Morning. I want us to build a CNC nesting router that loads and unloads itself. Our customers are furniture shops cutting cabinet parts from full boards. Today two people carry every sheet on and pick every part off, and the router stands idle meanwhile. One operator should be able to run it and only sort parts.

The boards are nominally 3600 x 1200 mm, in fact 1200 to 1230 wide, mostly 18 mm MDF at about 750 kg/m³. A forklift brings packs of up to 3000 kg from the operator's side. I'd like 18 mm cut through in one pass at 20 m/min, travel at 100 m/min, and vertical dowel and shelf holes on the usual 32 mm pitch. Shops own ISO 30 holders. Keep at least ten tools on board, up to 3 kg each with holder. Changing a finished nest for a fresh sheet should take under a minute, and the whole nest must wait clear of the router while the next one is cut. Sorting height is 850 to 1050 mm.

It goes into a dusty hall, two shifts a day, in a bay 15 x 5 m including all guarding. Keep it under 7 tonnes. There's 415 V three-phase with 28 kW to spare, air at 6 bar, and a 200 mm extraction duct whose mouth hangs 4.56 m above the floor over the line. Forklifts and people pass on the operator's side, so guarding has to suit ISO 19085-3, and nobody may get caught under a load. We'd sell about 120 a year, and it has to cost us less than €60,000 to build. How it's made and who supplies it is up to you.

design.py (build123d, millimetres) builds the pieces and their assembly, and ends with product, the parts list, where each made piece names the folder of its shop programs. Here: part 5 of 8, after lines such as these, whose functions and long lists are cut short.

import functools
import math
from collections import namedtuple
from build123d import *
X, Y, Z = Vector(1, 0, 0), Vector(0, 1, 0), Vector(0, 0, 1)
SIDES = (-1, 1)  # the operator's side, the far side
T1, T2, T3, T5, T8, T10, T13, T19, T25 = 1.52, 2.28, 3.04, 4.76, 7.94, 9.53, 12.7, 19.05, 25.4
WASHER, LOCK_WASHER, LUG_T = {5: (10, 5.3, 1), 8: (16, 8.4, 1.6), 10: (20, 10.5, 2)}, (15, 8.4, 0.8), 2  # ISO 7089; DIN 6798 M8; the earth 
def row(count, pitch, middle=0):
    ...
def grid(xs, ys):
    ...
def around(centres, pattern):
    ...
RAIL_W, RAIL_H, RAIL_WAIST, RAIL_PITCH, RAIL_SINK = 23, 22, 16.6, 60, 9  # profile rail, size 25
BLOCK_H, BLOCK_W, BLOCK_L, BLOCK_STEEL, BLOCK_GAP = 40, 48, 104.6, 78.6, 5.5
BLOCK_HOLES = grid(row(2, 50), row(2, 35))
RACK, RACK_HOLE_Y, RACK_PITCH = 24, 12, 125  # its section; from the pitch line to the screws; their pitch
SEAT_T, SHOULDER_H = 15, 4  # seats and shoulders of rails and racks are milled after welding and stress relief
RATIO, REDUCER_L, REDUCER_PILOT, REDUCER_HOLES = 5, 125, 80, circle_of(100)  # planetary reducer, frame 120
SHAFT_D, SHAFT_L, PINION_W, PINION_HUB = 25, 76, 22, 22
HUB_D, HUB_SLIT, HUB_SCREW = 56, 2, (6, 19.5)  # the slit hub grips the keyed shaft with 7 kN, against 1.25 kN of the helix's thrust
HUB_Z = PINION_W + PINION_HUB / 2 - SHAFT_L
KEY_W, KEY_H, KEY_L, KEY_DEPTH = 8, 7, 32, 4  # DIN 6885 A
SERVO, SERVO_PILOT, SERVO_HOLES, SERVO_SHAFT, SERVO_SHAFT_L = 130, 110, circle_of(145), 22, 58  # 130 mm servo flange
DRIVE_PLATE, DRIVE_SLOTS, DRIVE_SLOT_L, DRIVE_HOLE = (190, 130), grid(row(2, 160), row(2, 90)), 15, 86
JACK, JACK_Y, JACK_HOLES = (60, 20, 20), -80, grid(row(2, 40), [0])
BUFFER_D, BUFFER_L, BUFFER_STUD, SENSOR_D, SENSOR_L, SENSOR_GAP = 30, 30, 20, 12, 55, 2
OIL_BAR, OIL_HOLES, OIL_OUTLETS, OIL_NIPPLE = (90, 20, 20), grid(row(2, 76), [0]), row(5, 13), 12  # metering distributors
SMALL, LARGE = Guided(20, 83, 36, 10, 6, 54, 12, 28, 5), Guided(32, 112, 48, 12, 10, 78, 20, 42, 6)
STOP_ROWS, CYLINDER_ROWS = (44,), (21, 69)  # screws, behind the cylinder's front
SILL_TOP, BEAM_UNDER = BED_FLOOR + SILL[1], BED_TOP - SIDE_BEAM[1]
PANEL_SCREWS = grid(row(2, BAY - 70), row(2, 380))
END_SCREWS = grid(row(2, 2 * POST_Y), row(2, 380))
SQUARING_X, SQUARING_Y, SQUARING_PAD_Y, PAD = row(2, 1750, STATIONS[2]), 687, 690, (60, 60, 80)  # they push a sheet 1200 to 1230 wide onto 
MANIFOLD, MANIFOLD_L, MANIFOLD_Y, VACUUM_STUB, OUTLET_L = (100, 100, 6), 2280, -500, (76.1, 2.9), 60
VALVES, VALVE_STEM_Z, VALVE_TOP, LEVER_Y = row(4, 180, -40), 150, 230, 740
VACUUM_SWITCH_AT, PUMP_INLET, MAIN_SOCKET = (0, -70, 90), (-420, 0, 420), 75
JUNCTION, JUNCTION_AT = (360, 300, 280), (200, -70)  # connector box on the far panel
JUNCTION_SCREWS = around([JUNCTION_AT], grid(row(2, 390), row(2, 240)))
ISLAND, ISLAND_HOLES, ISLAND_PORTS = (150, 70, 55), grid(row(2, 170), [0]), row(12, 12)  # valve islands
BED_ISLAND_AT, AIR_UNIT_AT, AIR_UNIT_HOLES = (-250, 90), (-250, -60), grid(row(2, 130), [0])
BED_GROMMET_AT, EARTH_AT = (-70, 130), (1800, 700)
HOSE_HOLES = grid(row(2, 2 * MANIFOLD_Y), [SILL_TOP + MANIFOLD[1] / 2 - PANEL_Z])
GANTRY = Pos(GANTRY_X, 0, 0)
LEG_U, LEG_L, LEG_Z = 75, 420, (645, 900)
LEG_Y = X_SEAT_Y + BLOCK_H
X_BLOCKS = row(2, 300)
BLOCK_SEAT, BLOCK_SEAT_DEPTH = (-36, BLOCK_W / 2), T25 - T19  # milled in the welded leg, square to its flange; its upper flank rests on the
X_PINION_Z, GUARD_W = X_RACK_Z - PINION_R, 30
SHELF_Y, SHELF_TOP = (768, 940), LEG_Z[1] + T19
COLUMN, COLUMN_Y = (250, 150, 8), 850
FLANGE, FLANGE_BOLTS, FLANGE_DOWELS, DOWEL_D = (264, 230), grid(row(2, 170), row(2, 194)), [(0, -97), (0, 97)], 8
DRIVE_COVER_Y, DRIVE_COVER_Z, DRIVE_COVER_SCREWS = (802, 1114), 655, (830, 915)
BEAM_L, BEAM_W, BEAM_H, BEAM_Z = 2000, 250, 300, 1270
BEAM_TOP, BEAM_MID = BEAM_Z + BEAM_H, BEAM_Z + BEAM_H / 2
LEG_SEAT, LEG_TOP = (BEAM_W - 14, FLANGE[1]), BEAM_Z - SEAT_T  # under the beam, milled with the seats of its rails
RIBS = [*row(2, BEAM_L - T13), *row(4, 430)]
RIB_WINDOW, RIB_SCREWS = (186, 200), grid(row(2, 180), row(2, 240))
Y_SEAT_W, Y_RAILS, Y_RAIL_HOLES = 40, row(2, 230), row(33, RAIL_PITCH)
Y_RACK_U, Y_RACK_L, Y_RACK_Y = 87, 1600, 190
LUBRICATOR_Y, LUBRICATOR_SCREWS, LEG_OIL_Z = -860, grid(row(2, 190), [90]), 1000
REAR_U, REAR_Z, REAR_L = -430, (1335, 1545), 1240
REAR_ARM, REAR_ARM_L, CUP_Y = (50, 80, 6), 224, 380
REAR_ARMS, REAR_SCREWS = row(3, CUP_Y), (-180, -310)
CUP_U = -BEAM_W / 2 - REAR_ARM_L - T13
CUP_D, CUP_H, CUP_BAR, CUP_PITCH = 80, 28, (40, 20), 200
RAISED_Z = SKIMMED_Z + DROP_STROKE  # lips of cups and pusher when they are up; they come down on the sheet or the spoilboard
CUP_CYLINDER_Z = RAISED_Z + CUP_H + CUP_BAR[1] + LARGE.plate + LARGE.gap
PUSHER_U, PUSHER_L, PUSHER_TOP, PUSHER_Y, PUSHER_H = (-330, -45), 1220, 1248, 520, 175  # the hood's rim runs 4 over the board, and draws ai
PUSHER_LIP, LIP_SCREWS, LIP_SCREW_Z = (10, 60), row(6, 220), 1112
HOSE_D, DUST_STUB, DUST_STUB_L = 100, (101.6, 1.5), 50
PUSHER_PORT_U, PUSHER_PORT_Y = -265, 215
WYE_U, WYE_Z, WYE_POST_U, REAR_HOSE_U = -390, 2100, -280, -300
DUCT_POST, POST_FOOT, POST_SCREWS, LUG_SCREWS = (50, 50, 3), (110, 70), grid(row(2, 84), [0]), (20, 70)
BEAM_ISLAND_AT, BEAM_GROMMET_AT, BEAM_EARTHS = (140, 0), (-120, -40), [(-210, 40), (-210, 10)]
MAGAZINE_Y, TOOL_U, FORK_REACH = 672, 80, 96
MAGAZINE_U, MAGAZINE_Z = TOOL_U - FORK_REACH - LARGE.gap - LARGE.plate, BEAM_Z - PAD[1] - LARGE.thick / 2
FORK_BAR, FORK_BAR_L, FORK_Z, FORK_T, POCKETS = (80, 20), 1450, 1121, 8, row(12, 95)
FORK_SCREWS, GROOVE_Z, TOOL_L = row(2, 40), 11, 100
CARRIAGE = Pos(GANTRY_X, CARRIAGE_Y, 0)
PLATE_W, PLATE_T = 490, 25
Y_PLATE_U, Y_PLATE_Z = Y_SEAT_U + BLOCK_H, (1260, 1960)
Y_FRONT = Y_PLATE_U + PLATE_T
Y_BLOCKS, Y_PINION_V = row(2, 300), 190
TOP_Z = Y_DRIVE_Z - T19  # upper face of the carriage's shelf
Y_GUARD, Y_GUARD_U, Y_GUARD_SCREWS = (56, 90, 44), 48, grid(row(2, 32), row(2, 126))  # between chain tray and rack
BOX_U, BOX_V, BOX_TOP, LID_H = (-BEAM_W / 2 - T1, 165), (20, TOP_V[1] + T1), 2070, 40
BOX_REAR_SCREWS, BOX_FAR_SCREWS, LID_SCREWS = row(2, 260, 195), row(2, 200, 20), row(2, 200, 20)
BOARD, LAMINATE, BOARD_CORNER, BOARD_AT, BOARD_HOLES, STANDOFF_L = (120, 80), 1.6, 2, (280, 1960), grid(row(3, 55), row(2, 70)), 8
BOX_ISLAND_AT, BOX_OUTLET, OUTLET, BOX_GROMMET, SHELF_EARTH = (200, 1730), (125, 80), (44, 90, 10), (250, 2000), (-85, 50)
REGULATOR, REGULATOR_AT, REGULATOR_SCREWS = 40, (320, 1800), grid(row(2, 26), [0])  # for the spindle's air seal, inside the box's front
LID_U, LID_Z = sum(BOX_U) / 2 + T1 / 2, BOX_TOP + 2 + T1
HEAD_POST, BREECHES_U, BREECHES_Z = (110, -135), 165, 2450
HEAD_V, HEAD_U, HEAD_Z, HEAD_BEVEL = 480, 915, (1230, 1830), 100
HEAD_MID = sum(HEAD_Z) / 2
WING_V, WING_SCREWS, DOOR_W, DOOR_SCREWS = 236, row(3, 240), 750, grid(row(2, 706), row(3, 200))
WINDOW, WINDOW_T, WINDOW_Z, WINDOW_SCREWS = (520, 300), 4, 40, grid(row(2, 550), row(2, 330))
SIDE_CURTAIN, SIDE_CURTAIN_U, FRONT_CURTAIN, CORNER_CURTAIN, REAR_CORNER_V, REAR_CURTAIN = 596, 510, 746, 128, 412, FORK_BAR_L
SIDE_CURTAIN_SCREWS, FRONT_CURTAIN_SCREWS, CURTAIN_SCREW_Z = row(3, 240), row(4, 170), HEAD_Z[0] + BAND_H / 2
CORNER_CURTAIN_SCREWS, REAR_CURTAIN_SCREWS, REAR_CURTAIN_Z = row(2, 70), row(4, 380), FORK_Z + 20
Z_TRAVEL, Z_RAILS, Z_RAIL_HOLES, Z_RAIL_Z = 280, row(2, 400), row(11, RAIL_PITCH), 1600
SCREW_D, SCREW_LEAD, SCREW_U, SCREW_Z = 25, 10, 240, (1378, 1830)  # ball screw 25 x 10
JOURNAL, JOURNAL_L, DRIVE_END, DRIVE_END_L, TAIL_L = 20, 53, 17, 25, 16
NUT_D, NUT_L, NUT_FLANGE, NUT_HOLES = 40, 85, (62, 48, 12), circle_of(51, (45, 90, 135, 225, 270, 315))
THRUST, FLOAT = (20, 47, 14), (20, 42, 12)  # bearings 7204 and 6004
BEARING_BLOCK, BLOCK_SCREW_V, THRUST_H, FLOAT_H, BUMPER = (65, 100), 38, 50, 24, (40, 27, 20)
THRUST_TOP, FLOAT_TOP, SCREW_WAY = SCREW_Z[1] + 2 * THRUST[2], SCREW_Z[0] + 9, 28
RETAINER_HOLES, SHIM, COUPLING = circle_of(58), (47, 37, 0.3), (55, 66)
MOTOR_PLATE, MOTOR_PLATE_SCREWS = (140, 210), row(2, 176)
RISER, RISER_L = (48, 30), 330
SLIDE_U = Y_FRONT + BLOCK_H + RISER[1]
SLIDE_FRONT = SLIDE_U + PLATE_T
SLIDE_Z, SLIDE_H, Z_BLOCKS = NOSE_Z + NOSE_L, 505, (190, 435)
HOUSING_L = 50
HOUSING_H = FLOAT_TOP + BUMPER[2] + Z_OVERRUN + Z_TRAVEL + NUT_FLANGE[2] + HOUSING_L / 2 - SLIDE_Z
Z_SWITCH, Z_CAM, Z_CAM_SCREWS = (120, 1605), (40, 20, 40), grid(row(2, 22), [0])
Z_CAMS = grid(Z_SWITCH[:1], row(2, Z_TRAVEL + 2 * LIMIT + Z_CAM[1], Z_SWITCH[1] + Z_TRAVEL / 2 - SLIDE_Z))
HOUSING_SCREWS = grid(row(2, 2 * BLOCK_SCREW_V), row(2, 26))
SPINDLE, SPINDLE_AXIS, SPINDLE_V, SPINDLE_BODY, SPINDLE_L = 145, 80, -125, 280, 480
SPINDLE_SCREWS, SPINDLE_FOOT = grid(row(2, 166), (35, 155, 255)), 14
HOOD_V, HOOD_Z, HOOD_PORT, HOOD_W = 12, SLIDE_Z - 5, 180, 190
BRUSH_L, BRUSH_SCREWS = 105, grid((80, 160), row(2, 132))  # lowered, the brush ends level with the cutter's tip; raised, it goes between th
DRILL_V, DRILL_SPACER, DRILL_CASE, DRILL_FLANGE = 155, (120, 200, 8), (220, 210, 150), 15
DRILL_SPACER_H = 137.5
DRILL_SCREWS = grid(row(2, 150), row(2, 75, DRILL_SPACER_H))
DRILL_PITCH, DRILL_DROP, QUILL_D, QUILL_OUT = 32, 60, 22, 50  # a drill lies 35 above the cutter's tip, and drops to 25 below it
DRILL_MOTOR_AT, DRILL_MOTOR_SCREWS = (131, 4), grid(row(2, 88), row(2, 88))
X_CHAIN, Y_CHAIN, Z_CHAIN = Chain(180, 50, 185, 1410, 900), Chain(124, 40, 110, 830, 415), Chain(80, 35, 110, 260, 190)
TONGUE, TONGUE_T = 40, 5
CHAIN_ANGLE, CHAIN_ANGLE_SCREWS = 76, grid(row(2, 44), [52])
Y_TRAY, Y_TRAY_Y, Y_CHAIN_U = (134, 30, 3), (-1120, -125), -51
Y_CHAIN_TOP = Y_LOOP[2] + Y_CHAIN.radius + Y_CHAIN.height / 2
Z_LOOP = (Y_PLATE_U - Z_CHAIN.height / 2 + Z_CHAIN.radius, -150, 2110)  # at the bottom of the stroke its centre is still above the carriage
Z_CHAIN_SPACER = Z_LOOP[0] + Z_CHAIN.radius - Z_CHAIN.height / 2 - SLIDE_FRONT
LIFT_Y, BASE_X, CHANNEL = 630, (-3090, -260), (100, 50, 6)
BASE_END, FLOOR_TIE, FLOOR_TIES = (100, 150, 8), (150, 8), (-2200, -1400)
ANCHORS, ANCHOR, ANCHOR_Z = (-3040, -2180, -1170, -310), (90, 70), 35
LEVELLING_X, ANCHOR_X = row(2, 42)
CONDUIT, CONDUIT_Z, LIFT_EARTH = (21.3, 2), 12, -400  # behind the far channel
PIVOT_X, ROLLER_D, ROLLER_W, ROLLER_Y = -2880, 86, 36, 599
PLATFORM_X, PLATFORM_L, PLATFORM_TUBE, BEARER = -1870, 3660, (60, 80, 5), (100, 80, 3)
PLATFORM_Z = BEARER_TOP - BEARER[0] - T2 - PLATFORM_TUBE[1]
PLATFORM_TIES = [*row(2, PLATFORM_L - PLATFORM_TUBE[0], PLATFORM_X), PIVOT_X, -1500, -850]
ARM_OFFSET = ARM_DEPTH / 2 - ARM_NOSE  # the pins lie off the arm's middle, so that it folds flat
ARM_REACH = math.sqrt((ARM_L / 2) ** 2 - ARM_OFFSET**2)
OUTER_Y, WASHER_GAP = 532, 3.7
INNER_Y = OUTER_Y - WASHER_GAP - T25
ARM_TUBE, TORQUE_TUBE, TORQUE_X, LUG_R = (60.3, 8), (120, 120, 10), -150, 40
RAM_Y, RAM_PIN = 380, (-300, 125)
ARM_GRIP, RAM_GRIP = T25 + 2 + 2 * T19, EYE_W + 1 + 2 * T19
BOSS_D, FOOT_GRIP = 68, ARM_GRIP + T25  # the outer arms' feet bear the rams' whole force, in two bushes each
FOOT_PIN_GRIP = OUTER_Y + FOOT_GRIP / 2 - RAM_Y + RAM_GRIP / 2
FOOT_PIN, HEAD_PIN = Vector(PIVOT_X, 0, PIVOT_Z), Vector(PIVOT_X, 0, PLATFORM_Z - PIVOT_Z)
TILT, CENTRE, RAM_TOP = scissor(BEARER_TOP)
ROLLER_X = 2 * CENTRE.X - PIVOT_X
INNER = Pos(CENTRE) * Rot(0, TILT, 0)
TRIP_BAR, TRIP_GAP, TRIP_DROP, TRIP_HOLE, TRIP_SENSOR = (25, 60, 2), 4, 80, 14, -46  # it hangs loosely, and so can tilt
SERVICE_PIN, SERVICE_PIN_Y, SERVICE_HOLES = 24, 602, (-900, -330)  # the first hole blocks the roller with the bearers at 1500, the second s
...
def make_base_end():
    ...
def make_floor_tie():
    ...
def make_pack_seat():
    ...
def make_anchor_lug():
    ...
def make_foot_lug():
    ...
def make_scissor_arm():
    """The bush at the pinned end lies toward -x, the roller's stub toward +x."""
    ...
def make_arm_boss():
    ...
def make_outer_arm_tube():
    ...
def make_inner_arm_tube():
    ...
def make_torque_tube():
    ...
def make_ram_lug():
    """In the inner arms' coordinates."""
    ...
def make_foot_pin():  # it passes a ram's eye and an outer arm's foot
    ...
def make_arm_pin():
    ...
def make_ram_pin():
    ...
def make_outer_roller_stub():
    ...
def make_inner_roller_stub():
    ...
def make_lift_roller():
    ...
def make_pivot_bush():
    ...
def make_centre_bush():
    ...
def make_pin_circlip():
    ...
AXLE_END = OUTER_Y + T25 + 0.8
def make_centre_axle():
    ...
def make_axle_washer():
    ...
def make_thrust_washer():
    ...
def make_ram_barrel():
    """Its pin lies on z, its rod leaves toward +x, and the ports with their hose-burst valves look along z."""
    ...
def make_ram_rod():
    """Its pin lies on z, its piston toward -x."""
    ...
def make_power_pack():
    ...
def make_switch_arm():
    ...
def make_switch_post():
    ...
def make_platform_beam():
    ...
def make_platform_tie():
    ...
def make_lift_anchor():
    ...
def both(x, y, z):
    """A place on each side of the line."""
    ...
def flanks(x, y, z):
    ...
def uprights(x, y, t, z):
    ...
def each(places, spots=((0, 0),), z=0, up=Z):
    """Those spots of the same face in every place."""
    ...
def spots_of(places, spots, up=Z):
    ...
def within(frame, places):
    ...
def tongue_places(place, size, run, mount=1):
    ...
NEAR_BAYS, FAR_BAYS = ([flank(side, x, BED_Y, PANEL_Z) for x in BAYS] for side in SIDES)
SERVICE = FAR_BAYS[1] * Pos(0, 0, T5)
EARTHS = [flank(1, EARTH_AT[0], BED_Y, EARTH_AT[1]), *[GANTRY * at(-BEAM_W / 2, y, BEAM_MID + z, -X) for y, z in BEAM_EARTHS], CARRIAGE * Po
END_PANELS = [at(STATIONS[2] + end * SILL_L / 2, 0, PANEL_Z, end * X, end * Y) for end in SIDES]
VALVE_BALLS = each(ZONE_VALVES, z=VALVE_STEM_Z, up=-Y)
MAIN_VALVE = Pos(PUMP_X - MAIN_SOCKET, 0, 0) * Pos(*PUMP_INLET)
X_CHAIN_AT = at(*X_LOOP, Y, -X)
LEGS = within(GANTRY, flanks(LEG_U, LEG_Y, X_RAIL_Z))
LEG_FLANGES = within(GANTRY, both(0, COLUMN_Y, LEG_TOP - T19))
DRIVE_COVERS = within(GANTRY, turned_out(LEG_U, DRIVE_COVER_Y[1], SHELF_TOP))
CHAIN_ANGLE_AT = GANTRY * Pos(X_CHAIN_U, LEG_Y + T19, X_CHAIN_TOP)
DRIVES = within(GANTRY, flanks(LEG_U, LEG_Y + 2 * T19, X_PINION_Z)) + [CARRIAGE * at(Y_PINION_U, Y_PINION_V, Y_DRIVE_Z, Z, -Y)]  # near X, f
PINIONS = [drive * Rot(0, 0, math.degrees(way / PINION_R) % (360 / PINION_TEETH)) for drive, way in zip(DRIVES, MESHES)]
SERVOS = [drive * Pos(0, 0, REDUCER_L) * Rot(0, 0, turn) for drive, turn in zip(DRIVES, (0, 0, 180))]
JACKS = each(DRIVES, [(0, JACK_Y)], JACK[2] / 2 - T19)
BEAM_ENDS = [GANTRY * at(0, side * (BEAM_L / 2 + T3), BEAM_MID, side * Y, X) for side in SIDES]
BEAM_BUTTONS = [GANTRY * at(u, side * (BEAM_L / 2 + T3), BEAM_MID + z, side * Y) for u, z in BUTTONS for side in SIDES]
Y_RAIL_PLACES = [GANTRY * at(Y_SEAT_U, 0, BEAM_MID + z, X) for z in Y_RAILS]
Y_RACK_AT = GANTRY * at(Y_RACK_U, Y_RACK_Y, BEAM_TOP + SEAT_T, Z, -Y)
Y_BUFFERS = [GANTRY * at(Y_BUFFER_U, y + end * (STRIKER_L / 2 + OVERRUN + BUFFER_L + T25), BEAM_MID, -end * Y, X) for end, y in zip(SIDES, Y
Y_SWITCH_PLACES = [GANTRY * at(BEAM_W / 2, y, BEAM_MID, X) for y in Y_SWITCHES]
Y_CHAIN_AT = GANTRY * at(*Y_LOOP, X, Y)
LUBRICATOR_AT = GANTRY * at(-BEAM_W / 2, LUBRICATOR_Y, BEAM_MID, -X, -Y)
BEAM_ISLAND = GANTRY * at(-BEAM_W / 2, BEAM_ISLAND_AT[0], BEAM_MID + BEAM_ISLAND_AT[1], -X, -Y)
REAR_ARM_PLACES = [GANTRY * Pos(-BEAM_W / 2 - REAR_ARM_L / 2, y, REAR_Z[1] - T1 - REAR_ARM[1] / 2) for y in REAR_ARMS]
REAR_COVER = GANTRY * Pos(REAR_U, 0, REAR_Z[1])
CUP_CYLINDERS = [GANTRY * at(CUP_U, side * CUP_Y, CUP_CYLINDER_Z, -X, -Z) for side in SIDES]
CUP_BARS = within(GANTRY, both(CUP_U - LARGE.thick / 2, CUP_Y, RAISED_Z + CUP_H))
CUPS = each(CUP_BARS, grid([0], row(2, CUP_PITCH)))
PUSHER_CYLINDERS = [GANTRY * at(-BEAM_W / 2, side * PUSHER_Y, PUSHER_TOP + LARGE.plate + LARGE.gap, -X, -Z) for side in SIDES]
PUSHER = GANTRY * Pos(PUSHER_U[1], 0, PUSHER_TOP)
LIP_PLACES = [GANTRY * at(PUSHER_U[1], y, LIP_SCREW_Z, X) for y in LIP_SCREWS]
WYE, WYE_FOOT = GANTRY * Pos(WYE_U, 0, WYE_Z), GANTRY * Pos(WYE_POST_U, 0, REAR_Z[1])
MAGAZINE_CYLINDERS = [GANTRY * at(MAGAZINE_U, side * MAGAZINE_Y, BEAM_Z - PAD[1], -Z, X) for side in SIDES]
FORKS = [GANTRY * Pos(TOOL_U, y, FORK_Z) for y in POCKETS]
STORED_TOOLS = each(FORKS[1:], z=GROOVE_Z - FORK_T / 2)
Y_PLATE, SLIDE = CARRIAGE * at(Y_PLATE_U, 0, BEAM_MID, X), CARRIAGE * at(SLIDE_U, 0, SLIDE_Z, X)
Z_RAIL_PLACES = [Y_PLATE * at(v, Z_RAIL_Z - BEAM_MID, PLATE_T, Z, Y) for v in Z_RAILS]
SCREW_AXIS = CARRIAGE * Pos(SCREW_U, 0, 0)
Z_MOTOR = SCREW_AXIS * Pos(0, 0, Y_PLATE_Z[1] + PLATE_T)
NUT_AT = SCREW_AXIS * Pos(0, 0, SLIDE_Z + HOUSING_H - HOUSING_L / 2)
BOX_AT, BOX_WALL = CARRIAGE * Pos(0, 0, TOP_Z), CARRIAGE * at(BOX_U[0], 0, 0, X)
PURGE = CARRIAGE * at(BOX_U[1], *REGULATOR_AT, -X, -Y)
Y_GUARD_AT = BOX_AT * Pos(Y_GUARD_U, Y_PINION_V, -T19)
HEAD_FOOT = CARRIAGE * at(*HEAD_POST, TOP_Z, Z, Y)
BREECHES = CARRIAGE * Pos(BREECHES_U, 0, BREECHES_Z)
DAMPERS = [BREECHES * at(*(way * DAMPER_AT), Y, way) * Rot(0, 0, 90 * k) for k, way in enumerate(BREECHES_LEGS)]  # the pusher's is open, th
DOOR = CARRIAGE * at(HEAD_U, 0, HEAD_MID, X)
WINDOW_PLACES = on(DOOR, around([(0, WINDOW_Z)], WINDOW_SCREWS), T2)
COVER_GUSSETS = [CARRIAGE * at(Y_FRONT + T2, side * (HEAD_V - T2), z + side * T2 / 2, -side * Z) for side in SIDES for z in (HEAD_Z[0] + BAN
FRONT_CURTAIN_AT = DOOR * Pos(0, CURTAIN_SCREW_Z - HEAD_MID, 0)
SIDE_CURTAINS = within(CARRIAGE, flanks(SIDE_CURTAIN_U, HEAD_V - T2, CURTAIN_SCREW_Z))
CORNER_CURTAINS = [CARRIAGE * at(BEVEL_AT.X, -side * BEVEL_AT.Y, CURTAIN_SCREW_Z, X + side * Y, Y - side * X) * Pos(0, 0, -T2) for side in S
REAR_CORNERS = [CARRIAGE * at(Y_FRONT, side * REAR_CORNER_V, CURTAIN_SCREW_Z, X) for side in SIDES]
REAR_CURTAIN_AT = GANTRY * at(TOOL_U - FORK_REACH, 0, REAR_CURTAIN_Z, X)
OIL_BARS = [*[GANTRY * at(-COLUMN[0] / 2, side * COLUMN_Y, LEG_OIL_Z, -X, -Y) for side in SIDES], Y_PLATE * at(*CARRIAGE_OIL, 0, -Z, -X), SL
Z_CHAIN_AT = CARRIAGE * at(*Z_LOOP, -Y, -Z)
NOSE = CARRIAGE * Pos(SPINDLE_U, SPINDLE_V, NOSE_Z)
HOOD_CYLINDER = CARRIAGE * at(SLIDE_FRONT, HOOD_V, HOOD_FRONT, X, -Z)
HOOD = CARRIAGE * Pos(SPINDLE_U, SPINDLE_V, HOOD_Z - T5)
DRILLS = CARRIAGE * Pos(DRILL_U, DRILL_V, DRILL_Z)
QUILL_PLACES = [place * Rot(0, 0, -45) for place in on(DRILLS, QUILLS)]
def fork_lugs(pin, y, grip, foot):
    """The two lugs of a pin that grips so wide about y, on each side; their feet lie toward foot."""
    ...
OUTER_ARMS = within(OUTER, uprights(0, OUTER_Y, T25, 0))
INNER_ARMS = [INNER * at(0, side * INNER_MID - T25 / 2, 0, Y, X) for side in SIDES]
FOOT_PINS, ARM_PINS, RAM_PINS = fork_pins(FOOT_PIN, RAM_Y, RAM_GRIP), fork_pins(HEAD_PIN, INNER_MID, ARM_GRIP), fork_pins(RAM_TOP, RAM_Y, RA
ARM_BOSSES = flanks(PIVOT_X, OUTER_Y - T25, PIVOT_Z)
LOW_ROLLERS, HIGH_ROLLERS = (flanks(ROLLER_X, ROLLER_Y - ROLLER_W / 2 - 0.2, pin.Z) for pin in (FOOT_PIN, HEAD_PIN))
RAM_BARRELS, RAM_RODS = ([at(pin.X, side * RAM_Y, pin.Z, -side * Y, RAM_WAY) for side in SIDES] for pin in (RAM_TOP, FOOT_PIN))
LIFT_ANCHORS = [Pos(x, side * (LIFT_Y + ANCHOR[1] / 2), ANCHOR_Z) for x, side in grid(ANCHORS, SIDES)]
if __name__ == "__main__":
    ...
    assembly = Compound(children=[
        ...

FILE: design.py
        *[p * make_valve_lever() for p in each(VALVE_BALLS, z=LEVER_Y + MANIFOLD_Y)],  # Valve lever
        *[p * make_bed_panel() for p in NEAR_BAYS[:2] + FAR_BAYS[:1] + FAR_BAYS[2:]],  # Bed panel
        *[p * make_valve_panel() for p in NEAR_BAYS[2:]],  # Valve panel
        FAR_BAYS[1] * make_service_panel(),  # Service panel-1
        *[p * make_end_panel() for p in END_PANELS],  # End panel
        *[p * fastener("Panel screw") for p in each(NEAR_BAYS + FAR_BAYS[:1] + FAR_BAYS[2:], PANEL_SCREWS, T2) + on(SERVICE, PANEL_SCREWS) + each(END_PANELS, END_SCREWS, T2)],  # Button screw M5x10
        FAR_BAYS[1] * Pos(*BED_GROMMET_AT) * make_bed_grommet(),  # Bed grommet-1
        *[p * make_hose_grommet() for p in on(END_PANELS[1], HOSE_HOLES)],  # Hose grommet
        *[p * make_earth_lug() for p in EARTHS],  # Earth lug
        *[p * make_earth_lock_washer() for p in each(EARTHS, z=LUG_T)],  # Earth lock washer
        *[p * fastener("Earth screw") for p in each(EARTHS, z=LUG_T + LOCK_WASHER[2])],  # Earth screw
        SERVICE * Pos(*JUNCTION_AT) * make_junction_box(),  # Junction box-1
        SERVICE * Pos(*BED_ISLAND_AT) * make_valve_island(),  # Valve island-1
        SERVICE * Pos(*AIR_UNIT_AT) * make_air_service_unit(),  # Air service unit-1
        *[p * fastener("Service screw") for p in on(SERVICE, JUNCTION_SCREWS, 3) + on(SERVICE, around([BED_ISLAND_AT], ISLAND_HOLES), 5) + on(SERVICE, around([AIR_UNIT_AT], AIR_UNIT_HOLES), 4)],  # Service screw
        Pos(TRUNK_X, sum(TRUNK_Y) / 2, TRUNK[0] / 2) * make_floor_trunk(),  # Floor trunk-1
        Pos(TRUNK_X, RISER_Y, (BEAM_UNDER + TRUNK[0]) / 2) * make_trunk_riser(),  # Trunk riser-1
        Pos(TRUNK_X, RISER_Y, TRUNK[0] - TRUNK[2]) * make_trunk_grommet(),  # Trunk grommet-1
        Pos(PUMP_X, 0, 0) * make_vacuum_pump(),  # Vacuum pump-1
        MAIN_VALVE * make_main_vacuum_valve(),  # Main vacuum valve-1
        MAIN_VALVE * make_main_valve_poppet(),  # Main valve poppet-1
        MAIN_VALVE * at(*VACUUM_SWITCH_AT, -Y) * make_vacuum_switch(),  # Vacuum switch-1
        # Gantry legs
        *[p * named("X guide block", make_guide_block()) for p in each(LEGS, grid(X_BLOCKS, [0]), -BLOCK_H)],  # X guide block
        *[p * make_leg_foot() for p in LEGS],  # Leg foot
        *[GANTRY * p * make_pinion_guard() for p in flanks(LEG_U, LEG_Y - BLOCK_SEAT_DEPTH - GUARD_W / 2, X_PINION_Z)],  # Pinion guard
        *[p * fastener("X block screw") for p in each(LEGS, around(grid(X_BLOCKS, [0]), BLOCK_HOLES), T19)],  # Cap screw M6x25
        *[GANTRY * at(0, side * COLUMN_Y, SHELF_TOP - (1 + side) * T19 / 2, side * Z) * make_leg_shelf() for side in SIDES],  # Leg shelf
        *[GANTRY * p * make_leg_column() for p in both(0, COLUMN_Y, (SHELF_TOP + LEG_TOP - T19) / 2)],  # Leg column
        *[GANTRY * upright(side, COLUMN[0] / 2, y, T13, SHELF_TOP) * make_leg_gusset() for side, y in grid(SIDES, row(2, 90, COLUMN_Y - T13 / 2))],  # Leg gusset
        *[p * make_leg_flange() for p in LEG_FLANGES],  # Leg flange
        *[p * fastener("Leg washer") for p in each(LEG_FLANGES, FLANGE_BOLTS, 0, -Z)],  # Leg washer
        *[p * fastener("Leg bolt") for p in each(LEG_FLANGES, FLANGE_BOLTS, -WASHER[10][2], -Z)],  # Leg bolt
        *[p * fastener("Leg dowel") for p in each(LEG_FLANGES, FLANGE_DOWELS)],  # Leg dowel
        *[p * make_drive_cover() for p in DRIVE_COVERS],  # Drive cover
        *[p * make_drive_cover_top() for p in each(DRIVE_COVERS, [(0, (DRIVE_COVER_Y[1] - SHELF_Y[1]) / 2)])],  # Drive cover top
        *[p * fastener("Drive cover screw") for end in SIDES for p in spots_of(DRIVE_COVERS, [(end * (LEG_L / 2 + T1), DRIVE_COVER_Y[1] - y, -T19 / 2) for y in DRIVE_COVER_SCREWS], end * X)],  # Button screw M5x10
        CHAIN_ANGLE_AT * make_chain_angle(),  # Chain angle-1
        *[p * fastener("Chain angle screw") for p in spots_of([CHAIN_ANGLE_AT], [(x, T5, z) for x, z in CHAIN_ANGLE_SCREWS], Y)],  # Cap screw M6x16
        *[p * fastener("X chain screw") for p in tongue_places(X_CHAIN_AT, X_CHAIN, 1)],  # X chain screw
        # Rack drives: near X, far X and Y
        *[p * make_drive_plate() for p in each(DRIVES, z=-T19)],  # Drive plate
        *[p * fastener("Drive plate screw") for p in each(DRIVES, DRIVE_SLOTS)],  # Drive plate screw
        *[p * make_jack_block() for p in JACKS],  # Jack block
        *[p * fastener("Jack block screw") for p in each(JACKS, JACK_HOLES, JACK[2] / 2)],  # Jack block screw
        *[p * fastener("Jack screw") for p in spots_of(JACKS, [(0, -JACK_Y - DRIVE_PLATE[1] / 2 - 30, 0)], -Y)],  # Jack screw
        *[p * make_reducer() for p in DRIVES],  # Reducer
        *[p * fastener("Reducer screw") for p in each(DRIVES, REDUCER_HOLES, 9 - T19, -Z)],  # Reducer screw
        *[p * make_reducer_output() for p in PINIONS],  # Reducer output
        *[p * make_reducer_input() for p in DRIVES],  # Reducer input
        *[p * make_pinion_key() for p in each(PINIONS, [(0, KEY_DEPTH - SHAFT_D / 2)], PINION_W + PINION_HUB - SHAFT_L - 6 - KEY_L / 2)],  # Pinion key
        *[p * make_pinion() for p in PINIONS],  # Pinion
        *[p * fastener("Pinion set screw") for p in spots_of(PINIONS, [(0, KEY_DEPTH - KEY_H - SHAFT_D / 2 - 8, HUB_Z)], -Y)],  # Pinion set screw
        *[p * fastener("Pinion clamp screw") for p in each(PINIONS, [HUB_SCREW], HUB_Z, X)],  # Pinion clamp screw
        *[p * make_servo() for p in SERVOS],  # Servo
        *[p * make_servo_rotor() for p in SERVOS],  # Servo rotor
        *[p * fastener("Servo screw") for p in each(SERVOS, SERVO_HOLES, 12)],  # Servo screw
        # Beam
        GANTRY * Pos(0, 0, BEAM_Z) * make_beam_bottom(),  # Beam bottom-1
        *[p * make_leg_seat() for p in each(LEG_FLANGES, z=T19)],  # Leg seat
        GANTRY * Pos(0, 0, BEAM_TOP - T13) * make_beam_top(),  # Beam top-1
        GANTRY * at(BEAM_W / 2 - T13, 0, BEAM_MID, X) * make_beam_face(),  # Beam face-1
        GANTRY * at(-BEAM_W / 2, 0, BEAM_MID, X) * make_beam_back(),  # Beam back-1
        GANTRY * at(-BEAM_W / 2, 0, BEAM_MID, X) * Pos(*BEAM_GROMMET_AT) * make_beam_grommet(),  # Beam grommet-1
        *[GANTRY * at(0, y - T13 / 2, BEAM_MID, Y) * make_beam_end_rib() for y in RIBS[:2]],  # Beam end rib
        *[GANTRY * at(0, y - T13 / 2, BEAM_MID, Y) * make_beam_rib() for y in RIBS[2:]],  # Beam rib
        *[GANTRY * p * make_beam_end_cover() for p in uprights(0, BEAM_L / 2, T3, BEAM_MID)],  # Beam end cover
        *[p * fastener("Beam cover screw") for p in each(BEAM_ENDS, RIB_SCREWS)],  # Button screw M5x12
        *[p * make_push_button() for p in BEAM_BUTTONS[:4]],  # Push button
        *[p * make_stop_button() for p in BEAM_BUTTONS[4:]],  # Stop button
        *[p * make_contact_block() for p in each(BEAM_BUTTONS, z=-T3)],  # Contact block
        *[p * make_y_rail_seat() for p in each(Y_RAIL_PLACES, z=-SEAT_T / 2)],  # Y rail seat
        *[p * make_y_rail() for p in Y_RAIL_PLACES],  # Y rail
        Y_RACK_AT * Pos(0, RACK_HOLE_Y, -SEAT_T / 2) * make_y_rack_seat(),  # Y rack seat-1
        Y_RACK_AT * make_y_rack(),  # Y rack-1
        *[p * fastener("Y track screw") for p in each(Y_RAIL_PLACES, grid(Y_RAIL_HOLES, [0]), RAIL_H - RAIL_SINK) + on(Y_RACK_AT, rack_screws(Y_RACK_L), RACK - RAIL_SINK)],  # Cap screw M6x25
        *[p * make_y_buffer_block() for p in Y_BUFFERS],  # Y buffer block
        *[p * named("Y buffer", make_buffer()) for p in each(Y_BUFFERS, z=T25)],  # Y buffer
        *[p * named("Y limit switch", make_limit_switch()) for p in each(Y_SWITCH_PLACES, z=SEAT_T - SENSOR_GAP)],  # Y limit switch
        *[p * fastener("Y switch nut") for p in Y_SWITCH_PLACES],  # Sensor nut
        GANTRY * at(Y_CHAIN_U, sum(Y_TRAY_Y) / 2, BEAM_TOP, Z, Y) * make_y_chain_tray(),  # Y chain tray-1
        Y_CHAIN_AT * make_y_energy_chain(),  # Y energy chain-1
        *[p * fastener("Y tray screw") for p in tongue_places(Y_CHAIN_AT, Y_CHAIN, -1)],  # Cap screw M5x16
        LUBRICATOR_AT * make_lubricator(),  # Lubricator-1
        *[p * fastener("Lubricator screw") for p in on(LUBRICATOR_AT, LUBRICATOR_SCREWS, 4)],  # Cap screw M6x16
        *[p * make_oil_distributor() for p in OIL_BARS],  # Oil distributor
        *[p * fastener("Distributor screw") for p in each(OIL_BARS, OIL_HOLES, OIL_BAR[2])],  # Cap screw M5x30
        BEAM_ISLAND * make_valve_island(),  # Valve island-2
        *[p * fastener("Beam island screw") for p in on(BEAM_ISLAND, ISLAND_HOLES, 5)],  # Cap screw M5x16
        # Loader, pusher and magazine
        *[p * make_cup_arm() for p in REAR_ARM_PLACES[::2]],  # Cup arm
        REAR_ARM_PLACES[1] * make_post_arm(),  # Post arm-1
        *[GANTRY * at(CUP_U, side * CUP_Y, CUP_CYLINDER_Z, X) * make_cup_hanger() for side in SIDES],  # Cup hanger
        REAR_COVER * make_rear_cover(),  # Rear cover-1
        *[p * make_rear_cover_end() for p in within(REAR_COVER, uprights(0, REAR_L / 2, T1, 0))],  # Rear cover end
        *[GANTRY * p * fastener("Rear cover screw") for u in REAR_SCREWS for p in both(u, CUP_Y, REAR_Z[1])],  # Button screw M5x10
        *[GANTRY * p * make_cover_grommet() for p in both(REAR_HOSE_U, PUSHER_PORT_Y, REAR_Z[1] - T1)],  # Cover grommet
        *[p * make_drop_cylinder() for p in CUP_CYLINDERS + PUSHER_CYLINDERS],  # Drop cylinder
        *[p * fastener("Cylinder screw") for p in each(CUP_CYLINDERS + PUSHER_CYLINDERS + MAGAZINE_CYLINDERS, cylinder_screws(LARGE), LARGE.thick)],  # Cylinder screw
        *[p * make_drop_rod() for p in CUP_CYLINDERS + PUSHER_CYLINDERS],  # Drop rod
        *[p * make_cup_bar() for p in each(CUP_BARS, z=CUP_BAR[1] / 2)],  # Cup bar
        *[p * fastener("Cup bar screw") for p in each(CUP_BARS, grid([0], row(2, LARGE.screw_pitch)), 0, -Z)],  # Cup bar screw
        *[p * make_cup_fitting() for p in CUPS],  # Cup fitting
        *[p * make_suction_cup() for p in CUPS],  # Suction cup
        *[p * make_vacuum_fitting() for p in each(CUPS, z=CUP_BAR[1])],  # Vacuum fitting
        PUSHER * make_pusher_hood(),  # Pusher hood-1
        *[p * make_pusher_end() for p in within(PUSHER, uprights(0, PUSHER_L / 2, T3, 0))],  # Pusher end
        *[GANTRY * p * named("Pusher stub", make_dust_stub()) for p in both(PUSHER_PORT_U, PUSHER_PORT_Y, PUSHER_TOP + DUST_STUB_L / 2)],  # Pusher stub
        *[p * fastener("Pusher screw") for p in spots_of(PUSHER_CYLINDERS, [(x + T3, y, z) for x, y, z in plate_screws(LARGE)], X)],  # Pusher screw
        GANTRY * at(PUSHER_U[1] + PUSHER_LIP[0] / 2, 0, RAISED_Z + PUSHER_LIP[1] / 2, X) * make_pusher_lip(),  # Pusher lip-1
        *[p * named("Lip rivet nut", rivet_nut(5)) for p in LIP_PLACES],  # Rivet nut M5
        *[p * fastener("Lip washer") for p in each(LIP_PLACES, z=PUSHER_LIP[0])],  # Lip washer
        *[p * fastener("Lip screw") for p in each(LIP_PLACES, z=PUSHER_LIP[0] + WASHER[5][2])],  # Lip screw
        WYE_FOOT * make_post_foot(),  # Post foot-1
        *[p * fastener("Wye foot screw") for p in on(WYE_FOOT, POST_SCREWS, T8)],  # Cap screw M6x16
        WYE_FOOT * Pos(0, 0, T8 + WYE_POST_L / 2) * make_wye_post(),  # Wye post-1
        WYE * make_dust_wye(),  # Dust wye-1
        *[GANTRY * at(WYE_POST_U - DUCT_POST[0] / 2 + DUCT_POST[2], 0, WYE_Z + z, X) * fastener("Wye screw") for z in LUG_SCREWS],  # Wye screw
        *[GANTRY * p * make_magazine_pad() for p in both(MAGAZINE_U - sum(CYLINDER_ROWS) / 2, MAGAZINE_Y, BEAM_Z - PAD[1] / 2)],  # Magazine pad
        *[p * make_magazine_cylinder() for p in MAGAZINE_CYLINDERS],  # Magazine cylinder
        *[p * make_magazine_rod() for p in MAGAZINE_CYLINDERS],  # Magazine rod
        GANTRY * Pos(TOOL_U - FORK_REACH + FORK_BAR[1] / 2, 0, FORK_Z + FORK_BAR[0] / 2) * make_fork_bar(),  # Fork bar-1
        *[p * fastener("Fork bar screw") for p in spots_of(MAGAZINE_CYLINDERS, [(x + FORK_BAR[1], y, z) for x, y, z in plate_screws(LARGE)], X)],  # Fork bar screw
        *[p * make_tool_fork() for p in FORKS],  # Tool fork
        *[p * fastener("Fork screw") for p in each(FORKS, grid([FORK_BAR[1] / 2 - FORK_REACH], FORK_SCREWS), -FORK_T, -Z)],  # Fork screw
        *[p * named("Stored holder", make_tool_holder()) for p in STORED_TOOLS],  # Stored holder
        *[p * named("Stored cutter", make_router_cutter()) for p in STORED_TOOLS],  # Stored cutter
        # Carriage
        *[p * named("Y guide block", make_guide_block()) for p in on(Y_PLATE, grid(Y_BLOCKS, Y_RAILS), -BLOCK_H)],  # Y guide block

        Y_PLATE * make_carriage_plate(),  # Carriage plate-1
        *[p * fastener("Y block screw") for p in on(Y_PLATE, Y_BLOCK_SCREWS, PLATE_T - 6.5)],  # Cap screw M6x25
        Y_PLATE * Pos(0, 0, -20) * make_striker(),  # Striker-1
        BOX_AT * Pos(0, 0, -T19) * make_carriage_shelf(),  # Carriage shelf-1
        *[p * fastener("Carriage screw") for p in on(Y_PLATE, BACK_SCREWS, PLATE_T - 9)],  # Cap screw M8x30
        Y_GUARD_AT * make_y_pinion_guard(),  # Y pinion guard-1
        *[p * fastener("Y guard screw") for p in on(Y_GUARD_AT, Y_GUARD_SCREWS, -T2, -Z)],  # Button screw M5x10
        BOX_AT * make_valve_box(),  # Valve box-1
        BOX_AT * at(BOX_U[1], 0, 0, X) * make_valve_box_front(),  # Valve box front-1
        CARRIAGE * at(BOX_U[1], *BOX_GROMMET, X) * make_box_grommet(),  # Box grommet-1
        PURGE * make_purge_regulator(),  # Purge regulator-1
        *[p * fastener("Regulator screw") for p in on(PURGE, REGULATOR_SCREWS, -T1, -Z)],  # Button screw M5x10
        CARRIAGE * at(BOX_OUTLET[0], BOX_V[0], TOP_Z + BOX_OUTLET[1], Y) * make_outlet_edging(),  # Outlet edging-1
        CARRIAGE * Pos(Y_CHAIN_U, BOX_V[0], Y_CHAIN_TOP) * make_y_chain_bracket(),  # Y chain bracket-1
        *[p * fastener("Y chain screw") for p in tongue_places(Y_CHAIN_AT, Y_CHAIN, 1)],  # Cap screw M5x16
        *[p * fastener("Y chain nut") for p in each(tongue_places(Y_CHAIN_AT, Y_CHAIN, 1), z=-TONGUE_T - T3, up=-Z)],  # Y chain nut
        *[p * fastener("Valve box screw") for p in spots_of([BOX_AT], [(BOX_U[0], v, -T19 / 2) for v in BOX_REAR_SCREWS], -X) + spots_of([BOX_AT], [(u, BOX_V[1], -T19 / 2) for u in BOX_FAR_SCREWS], Y)],  # Button screw M5x10
        CARRIAGE * Pos(LID_U, sum(BOX_V) / 2, LID_Z) * make_valve_box_lid(),  # Valve box lid-1
        *[CARRIAGE * at(u, v + side * T1, BOX_TOP - LID_H / 2, side * Y) * fastener("Lid screw") for side, v in zip(SIDES, BOX_V) for u in LID_SCREWS],  # Lid screw
        *[p * make_board_standoff() for p in on(BOX_WALL, around([BOARD_AT], BOARD_HOLES))],  # Board standoff
        BOX_WALL * Pos(*BOARD_AT, STANDOFF_L) * make_head_board(),  # Head board-1
        *[p * fastener("Board screw") for p in on(BOX_WALL, around([BOARD_AT], BOARD_HOLES), STANDOFF_L + LAMINATE)],  # Board screw
        BOX_WALL * Pos(*BOX_ISLAND_AT, T1) * make_valve_island(),  # Valve island-3
        *[p * fastener("Head island screw") for p in on(BOX_WALL, around([BOX_ISLAND_AT], ISLAND_HOLES), 0, -Z)],  # Head island screw
        *[p * fastener("Head island nut") for p in on(BOX_WALL, around([BOX_ISLAND_AT], ISLAND_HOLES), T1 + 5)],  # Head island nut
        HEAD_FOOT * make_post_foot(),  # Post foot-2
        *[p * fastener("Head post screw") for p in on(HEAD_FOOT, POST_SCREWS, T8)],  # Head post screw
        HEAD_FOOT * Pos(0, 0, T8 + HEAD_POST_L / 2) * make_head_post(),  # Head post-1
        BREECHES * make_dust_breeches(),  # Dust breeches-1
        *[p * make_duct_damper() for p in DAMPERS],  # Duct damper
        BREECHES * Pos(0, 0, BREECHES_TRUNK - 50) * make_hose_clamp(),  # Hose clamp-1
        *[CARRIAGE * at(HEAD_POST[0], HEAD_POST[1] + DUCT_POST[0] / 2 - DUCT_POST[2], BREECHES_Z + z, -Y) * fastener("Breeches screw") for z in LUG_SCREWS],  # Breeches screw
        CARRIAGE * Pos(Y_FRONT, 0, HEAD_MID) * make_near_head_cover(),  # Near head cover-1
        CARRIAGE * Pos(Y_FRONT, 0, HEAD_MID) * make_far_head_cover(),  # Far head cover-1
        *[p * make_cover_gusset() for p in COVER_GUSSETS],  # Cover gusset
        *[p * named("Door rivet nut", rivet_nut(5)) for p in on(DOOR, DOOR_SCREWS)],  # Rivet nut M5
        *[p * fastener("Head cover screw") for p in on(Y_PLATE, COVER_SCREWS, PLATE_T + T2)],  # Button screw M5x10
        DOOR * make_head_door(),  # Head door-1
        DOOR * Pos(0, WINDOW_Z, T2) * make_head_window(),  # Head window-1
        *[p * fastener("Door screw") for p in on(DOOR, DOOR_SCREWS, T2)],  # Button screw M5x12
        *[p * named("Window rivet nut", rivet_nut(5)) for p in WINDOW_PLACES],  # Rivet nut M5
        *[p * fastener("Window washer") for p in each(WINDOW_PLACES, z=WINDOW_T)],  # Window washer
        *[CARRIAGE * at(SIDE_CURTAIN_U, side * HEAD_V, CURTAIN_SCREW_Z, -side * Z) * make_side_curtain_rail() for side in SIDES],  # Side curtain rail
        FRONT_CURTAIN_AT * Pos(0, 0, T2) * make_front_curtain_rail(),  # Front curtain rail-1
        *[p * make_side_curtain() for p in SIDE_CURTAINS],  # Side curtain
        FRONT_CURTAIN_AT * make_front_curtain(),  # Front curtain-1
        *[p * make_corner_curtain() for p in CORNER_CURTAINS + REAR_CORNERS],  # Corner curtain
        *[p * fastener("Rear corner screw") for p in each(REAR_CORNERS, grid(CORNER_CURTAIN_SCREWS, [0]), T2)],  # Button screw M5x12
        REAR_CURTAIN_AT * make_rear_curtain(),  # Rear curtain-1
        *[p * fastener("Rear curtain screw") for p in on(REAR_CURTAIN_AT, grid(REAR_CURTAIN_SCREWS, [0]), FORK_BAR[1])],  # Cap screw M5x30
        *[p * fastener("Guard screw") for p in each(WINDOW_PLACES, z=WINDOW_T + WASHER[5][2]) + each(SIDE_CURTAINS, grid(SIDE_CURTAIN_SCREWS, [0]), T2 + T3) + each(CORNER_CURTAINS, grid(CORNER_CURTAIN_SCREWS, [0]), T2 + T3) + on(FRONT_CURTAIN_AT, grid(FRONT_CURTAIN_SCREWS, [0]), T2 + T3)],  # Guard screw
        # Z axis
        *[p * make_z_rail() for p in Z_RAIL_PLACES],  # Z rail
        *[p * fastener("Z rail screw") for p in on(Y_PLATE, Z_RAIL_SCREWS, PLATE_T + RAIL_H - RAIL_SINK)],  # Cap screw M6x25
        SCREW_AXIS * Pos(0, 0, THRUST_TOP - THRUST_H / 2) * make_thrust_block(),  # Thrust block-1
        SCREW_AXIS * Pos(0, 0, FLOAT_TOP - FLOAT_H / 2) * make_floating_block(),  # Floating block-1
        *[p * fastener("Bearing block screw") for p in on(Y_PLATE, BEARING_SCREWS, PLATE_T + BEARING_BLOCK[0] - 10)],  # Bearing block screw
        *[SCREW_AXIS * Pos(0, 0, z) * make_thrust_bearing_outer() for z in (SCREW_Z[1], SCREW_Z[1] + THRUST[2])],  # Thrust bearing outer
        *[SCREW_AXIS * Pos(0, 0, z) * make_thrust_bearing_inner() for z in (SCREW_Z[1], SCREW_Z[1] + THRUST[2])],  # Thrust bearing inner
        SCREW_AXIS * Pos(0, 0, SCREW_Z[0] - FLOAT[2]) * make_floating_bearing_outer(),  # Floating bearing outer-1
        SCREW_AXIS * Pos(0, 0, SCREW_Z[0] - FLOAT[2]) * make_floating_bearing_inner(),  # Floating bearing inner-1
        SCREW_AXIS * Pos(0, 0, SCREW_Z[0] - FLOAT[2] - 1.2) * make_screw_circlip(),  # Screw circlip-1
        SCREW_AXIS * Pos(0, 0, THRUST_TOP) * make_bearing_shim(),  # Bearing shim-1
        SCREW_AXIS * Pos(0, 0, THRUST_TOP + SHIM[2]) * make_bearing_retainer(),  # Bearing retainer-1
        *[p * fastener("Retainer screw") for p in on(SCREW_AXIS, RETAINER_HOLES, THRUST_TOP + SHIM[2] + T5)],  # Cap screw M5x16
        *[SCREW_AXIS * Pos(0, 0, z) * make_z_bumper() for z in (FLOAT_TOP, THRUST_TOP - THRUST_H - BUMPER[2])],  # Z bumper
        SCREW_AXIS * Pos(0, 0, SCREW_Z[1]) * make_ball_screw(),  # Ball screw-1
        SCREW_AXIS * Pos(0, 0, THRUST_TOP) * make_bearing_spacer(),  # Bearing spacer-1
        SCREW_AXIS * Pos(0, 0, THRUST_TOP + 10) * make_screw_lock_nut(),  # Screw lock nut-1
        SCREW_AXIS * Pos(0, 0, SCREW_Z[1] + JOURNAL_L + 2) * make_z_coupling(),  # Z coupling-1
        SCREW_AXIS * Pos(0, 0, Y_PLATE_Z[1]) * make_z_motor_plate(),  # Z motor plate-1
        Z_MOTOR * make_z_servo(),  # Z servo-1
        Z_MOTOR * named("Z servo rotor", make_servo_rotor()),  # Z servo rotor-1
        *[p * fastener("Z motor screw") for p in on(Z_MOTOR, grid([Y_FRONT - PLATE_T / 2 - SCREW_U], MOTOR_PLATE_SCREWS), -9) + on(Z_MOTOR, SERVO_HOLES, 12)],  # Cap screw M8x30
        Z_CHAIN_AT * make_z_energy_chain(),  # Z energy chain-1
        *[p * fastener("Z chain screw") for p in tongue_places(Z_CHAIN_AT, Z_CHAIN, -1, -1)],  # Cap screw M5x16
        CARRIAGE * at(SLIDE_FRONT + Z_CHAIN_SPACER / 2, Z_LOOP[1], Z_LOOP[2] - Z_CHAIN.moving - TONGUE / 2, X) * make_z_chain_spacer(),  # Z chain spacer-1
        *[p * fastener("Chain spacer screw") for p in tongue_places(Z_CHAIN_AT, Z_CHAIN, 1, -1)],  # Chain spacer screw
        CARRIAGE * at(SLIDE_U - Z_CAM[2] - SENSOR_GAP, *Z_SWITCH, X) * named("Z limit switch", make_limit_switch()),  # Z limit switch-1
        *[CARRIAGE * at(Y_FRONT, *Z_SWITCH, X) * fastener("Z switch nut")],  # Sensor nut
        *[p * make_z_cam() for p in on(SLIDE, Z_CAMS, -Z_CAM[2] / 2)],  # Z cam
        *[p * fastener("Z cam screw") for p in on(SLIDE, around(Z_CAMS, Z_CAM_SCREWS), PLATE_T - 6)],  # Cap screw M5x30
        # Slide, spindle and drills
        *[SLIDE * at(v, h, -RISER[1] - BLOCK_H, Z, Y) * named("Z guide block", make_guide_block()) for v, h in grid(Z_RAILS, Z_BLOCKS)],  # Z guide block
        *[SLIDE * at(v, sum(Z_BLOCKS) / 2, -RISER[1] / 2, Z, Y) * make_slide_riser() for v in Z_RAILS],  # Slide riser
        SLIDE * make_slide_plate(),  # Slide plate-1
        *[p * fastener("Z block screw") for p in on(SLIDE, Z_BLOCK_SCREWS, PLATE_T - 11)],  # Z block screw
        NUT_AT * make_ball_nut(),  # Ball nut-1
        NUT_AT * Pos(0, 0, HOUSING_L / 2) * make_nut_housing(),  # Nut housing-1
        *[p * fastener("Ball nut screw") for p in on(NUT_AT, NUT_HOLES, -NUT_FLANGE[2], -Z)],  # Cap screw M6x25
        *[p * fastener("Nut housing screw") for p in on(SLIDE, around([(0, HOUSING_H)], HOUSING_SCREWS), PLATE_T - 9)],  # Cap screw M8x30
        NOSE * make_spindle(),  # Spindle-1
        NOSE * make_spindle_fan_cover(),  # Spindle fan cover-1
        *[p * fastener("Spindle screw") for p in on(SLIDE, around([(SPINDLE_V, 0)], SPINDLE_SCREWS), PLATE_T + SPINDLE_FOOT)],  # Cap screw M8x30
        NOSE * make_spindle_shaft(),  # Spindle shaft-1
        NOSE * make_tool_holder(),  # Tool holder-1
        NOSE * make_router_cutter(),  # Router cutter-1
        HOOD_CYLINDER * make_hood_cylinder(),  # Hood cylinder-1
        *[p * fastener("Hood cylinder screw") for p in on(HOOD_CYLINDER, cylinder_screws(SMALL), SMALL.thick)],  # Hood cylinder screw
        HOOD_CYLINDER * make_hood_rod(),  # Hood rod-1
        HOOD * make_hood_plate(),  # Hood plate-1
        HOOD * Pos(HOOD_PORT, 0, T5 + DUST_STUB_L / 2) * named("Hood stub", make_dust_stub()),  # Hood stub-1
        *[p * fastener("Hood screw") for p in spots_of([HOOD_CYLINDER], [(x + T5, y, z) for x, y, z in plate_screws(SMALL)], X)],  # Hood screw
        HOOD * make_hood_brush(),  # Hood brush-1
        *[p * fastener("Brush screw") for p in on(HOOD, BRUSH_SCREWS, T5)],  # Brush screw
        CARRIAGE * Pos(SLIDE_FRONT + DRILL_SPACER[0] / 2, DRILL_V, SLIDE_Z + DRILL_SPACER_H) * make_drill_spacer(),  # Drill spacer-1
        DRILLS * make_drill_block(),  # Drill block-1
        *[p * fastener("Drill block screw") for p in on(SLIDE, around([(DRILL_V, 0)], DRILL_SCREWS), PLATE_T + DRILL_SPACER[0] + DRILL_FLANGE)],  # Drill block screw
        DRILLS * Pos(*DRILL_MOTOR_AT, DRILL_CASE[2]) * make_drill_motor(),  # Drill motor-1
        *[p * fastener("Drill motor screw") for p in on(DRILLS, around([DRILL_MOTOR_AT], DRILL_MOTOR_SCREWS), DRILL_CASE[2] + 14)],  # Cap screw M6x25
        DRILLS * Pos(*DRILL_MOTOR_AT) * make_drill_motor_rotor(),  # Drill motor rotor-1
        *[p * make_drill_sleeve() for p in QUILL_PLACES],  # Drill sleeve
        *[p * make_drill_quill() for p in QUILL_PLACES],  # Drill quill
        *[p * make_drill_bit() for p in each(QUILL_PLACES, z=-QUILL_OUT)],  # Drill bit
        *[p * fastener("Drill set screw") for p in spots_of(QUILL_PLACES, [(0, QUILL_D / 2, 10 - QUILL_OUT)], Y)],  # Drill set screw
        # Lift base
        *[at(sum(BASE_X) / 2, side * LIFT_Y, CHANNEL[0] / 2, -side * Y) * make_base_channel() for side in SIDES],  # Base channel
        *[p * make_service_pin() for p in both(SERVICE_HOLES[1], SERVICE_PIN_Y, CHANNEL[0])],  # Service pin
        Pos(sum(BASE_X) / 2, LIFT_Y + CONDUIT[0] / 2, CONDUIT_Z) * make_lift_conduit(),  # Lift conduit-1
        Pos(BASE_X[0] + BASE_END[1] / 2, 0, BASE_END[0] / 2) * make_base_end(),  # Base end-1
        *[Pos(x, 0, FLOOR_TIE[1] / 2) * make_floor_tie() for x in FLOOR_TIES],  # Floor tie
        Pos(PACK_X, 0, 0) * make_pack_seat(),  # Pack seat-1
        *[p * make_anchor_lug() for p in LIFT_ANCHORS],  # Anchor lug
        *[p * fastener("Levelling screw") for p in each(LIFT_ANCHORS, [(LEVELLING_X, 0)], 50 - ANCHOR_Z)],  # Levelling screw
        *[p * make_lift_anchor() for p in each(LIFT_ANCHORS, [(ANCHOR_X, 0)], T13)],  # Lift anchor
        *[p * make_foot_lug() for p in fork_lugs(FOOT_PIN, OUTER_Y, FOOT_GRIP, -X) + fork_lugs(FOOT_PIN, RAM_Y, RAM_GRIP, -X)],  # Foot lug
        Pos(PACK_X, 0, T8) * make_power_pack(),  # Power pack-1
        *[p * fastener("Pack screw") for p in on(Pos(PACK_X, 0, T8), PACK_SCREWS, 5)],  # Pack screw
        Pos(SWITCH_X, -(LIFT_Y + SWITCH_Y - SWITCH_POST[0] / 2) / 2, SWITCH_LOW + SWITCH_POST[0] / 2) * make_switch_arm(),  # Switch arm-1
        Pos(SWITCH_X, -SWITCH_Y, (SWITCH_TOP + SWITCH_LOW) / 2) * make_switch_post(),  # Switch post-1
        at(SWITCH_X, -LIFT_Y - TRIP_GAP - TRIP_BAR[0] - 3, SWITCH_Z, Y) * named("Toe guard switch", make_limit_switch()),  # Toe guard switch-1
        *[at(SWITCH_X, SWITCH_POST[0] / 2 - SWITCH_Y, SWITCH_Z, Y) * fastener("Sensor nut")],  # Sensor nut
        # Scissor
        *[p * named("Outer arm", make_scissor_arm()) for p in OUTER_ARMS],  # Outer arm
        *[p * named("Inner arm", make_scissor_arm()) for p in INNER_ARMS],  # Inner arm
        Pos(ROLLER_X, 0, HEAD_PIN.Z) * make_outer_arm_tube(),  # Outer arm tube-1
        Pos(ROLLER_X, 0, FOOT_PIN.Z) * make_inner_arm_tube(),  # Inner arm tube-1
        INNER * Pos(TORQUE_X, 0, 0) * make_torque_tube(),  # Torque tube-1
        *[INNER * p * make_ram_lug() for y in row(2, RAM_GRIP - T19, RAM_Y - T19 / 2) for p in uprights(0, y, T19, 0)],  # Ram lug
        *[p * make_pivot_bush() for p in each(OUTER_ARMS + INNER_ARMS, [(-ARM_REACH, -ARM_OFFSET)], 0.2)],  # Pivot bush
        *[p * make_arm_boss() for p in ARM_BOSSES],  # Arm boss
        *[p * named("Boss bush", make_pivot_bush()) for p in each(ARM_BOSSES, z=0.2)],  # Pivot bush
        *[p * make_centre_bush() for p in each(OUTER_ARMS + INNER_ARMS, z=0.2)],  # Centre bush
        at(*CENTRE, Y) * make_centre_axle(),  # Centre axle-1
        *[p * make_thrust_washer() for p in flanks(CENTRE.X, INNER_Y + T25, CENTRE.Z)],  # Thrust washer
        *[p * make_axle_washer() for p in flanks(CENTRE.X, AXLE_END, CENTRE.Z)],  # Axle washer
        *[p * fastener("Axle screw") for p in flanks(CENTRE.X, AXLE_END + T8, CENTRE.Z)],  # Axle screw
        *[p * make_outer_roller_stub() for p in HIGH_ROLLERS],  # Outer roller stub
        *[p * make_inner_roller_stub() for p in LOW_ROLLERS],  # Inner roller stub
        *[p * make_lift_roller() for p in each(HIGH_ROLLERS + LOW_ROLLERS, z=0.2)],  # Lift roller
        *[p * named("Roller bush", make_pivot_bush()) for p in each(HIGH_ROLLERS + LOW_ROLLERS, z=0.2 + (ROLLER_W - 25) / 2)],  # Roller bush
        *[p * named("Roller circlip", make_pin_circlip()) for p in each(HIGH_ROLLERS + LOW_ROLLERS, z=ROLLER_W + 0.5)],  # Roller circlip
        *[p * make_arm_pin() for p in ARM_PINS],  # Arm pin
        *[p * make_foot_pin() for p in FOOT_PINS],  # Foot pin
        *[p * make_ram_pin() for p in RAM_PINS],  # Ram pin
        *[p * make_pin_circlip() for p in each(FOOT_PINS, z=FOOT_PIN_GRIP + 0.3) + each(ARM_PINS, z=ARM_GRIP + 0.3) + each(RAM_PINS, z=RAM_GRIP + 0.3)],  # Pin circlip
        *[p * make_ram_barrel() for p in RAM_BARRELS],  # Ram barrel
        *[p * make_ram_rod() for p in RAM_RODS],  # Ram rod
        # Platform
        *[p * make_platform_beam() for p in both(PLATFORM_X, TRIP_Y, PLATFORM_Z + PLATFORM_TUBE[1] / 2)],  # Platform beam
        *[Pos(x, 0, PLATFORM_Z + PLATFORM_TUBE[1] / 2) * make_platform_tie() for x in PLATFORM_TIES],  # Platform tie
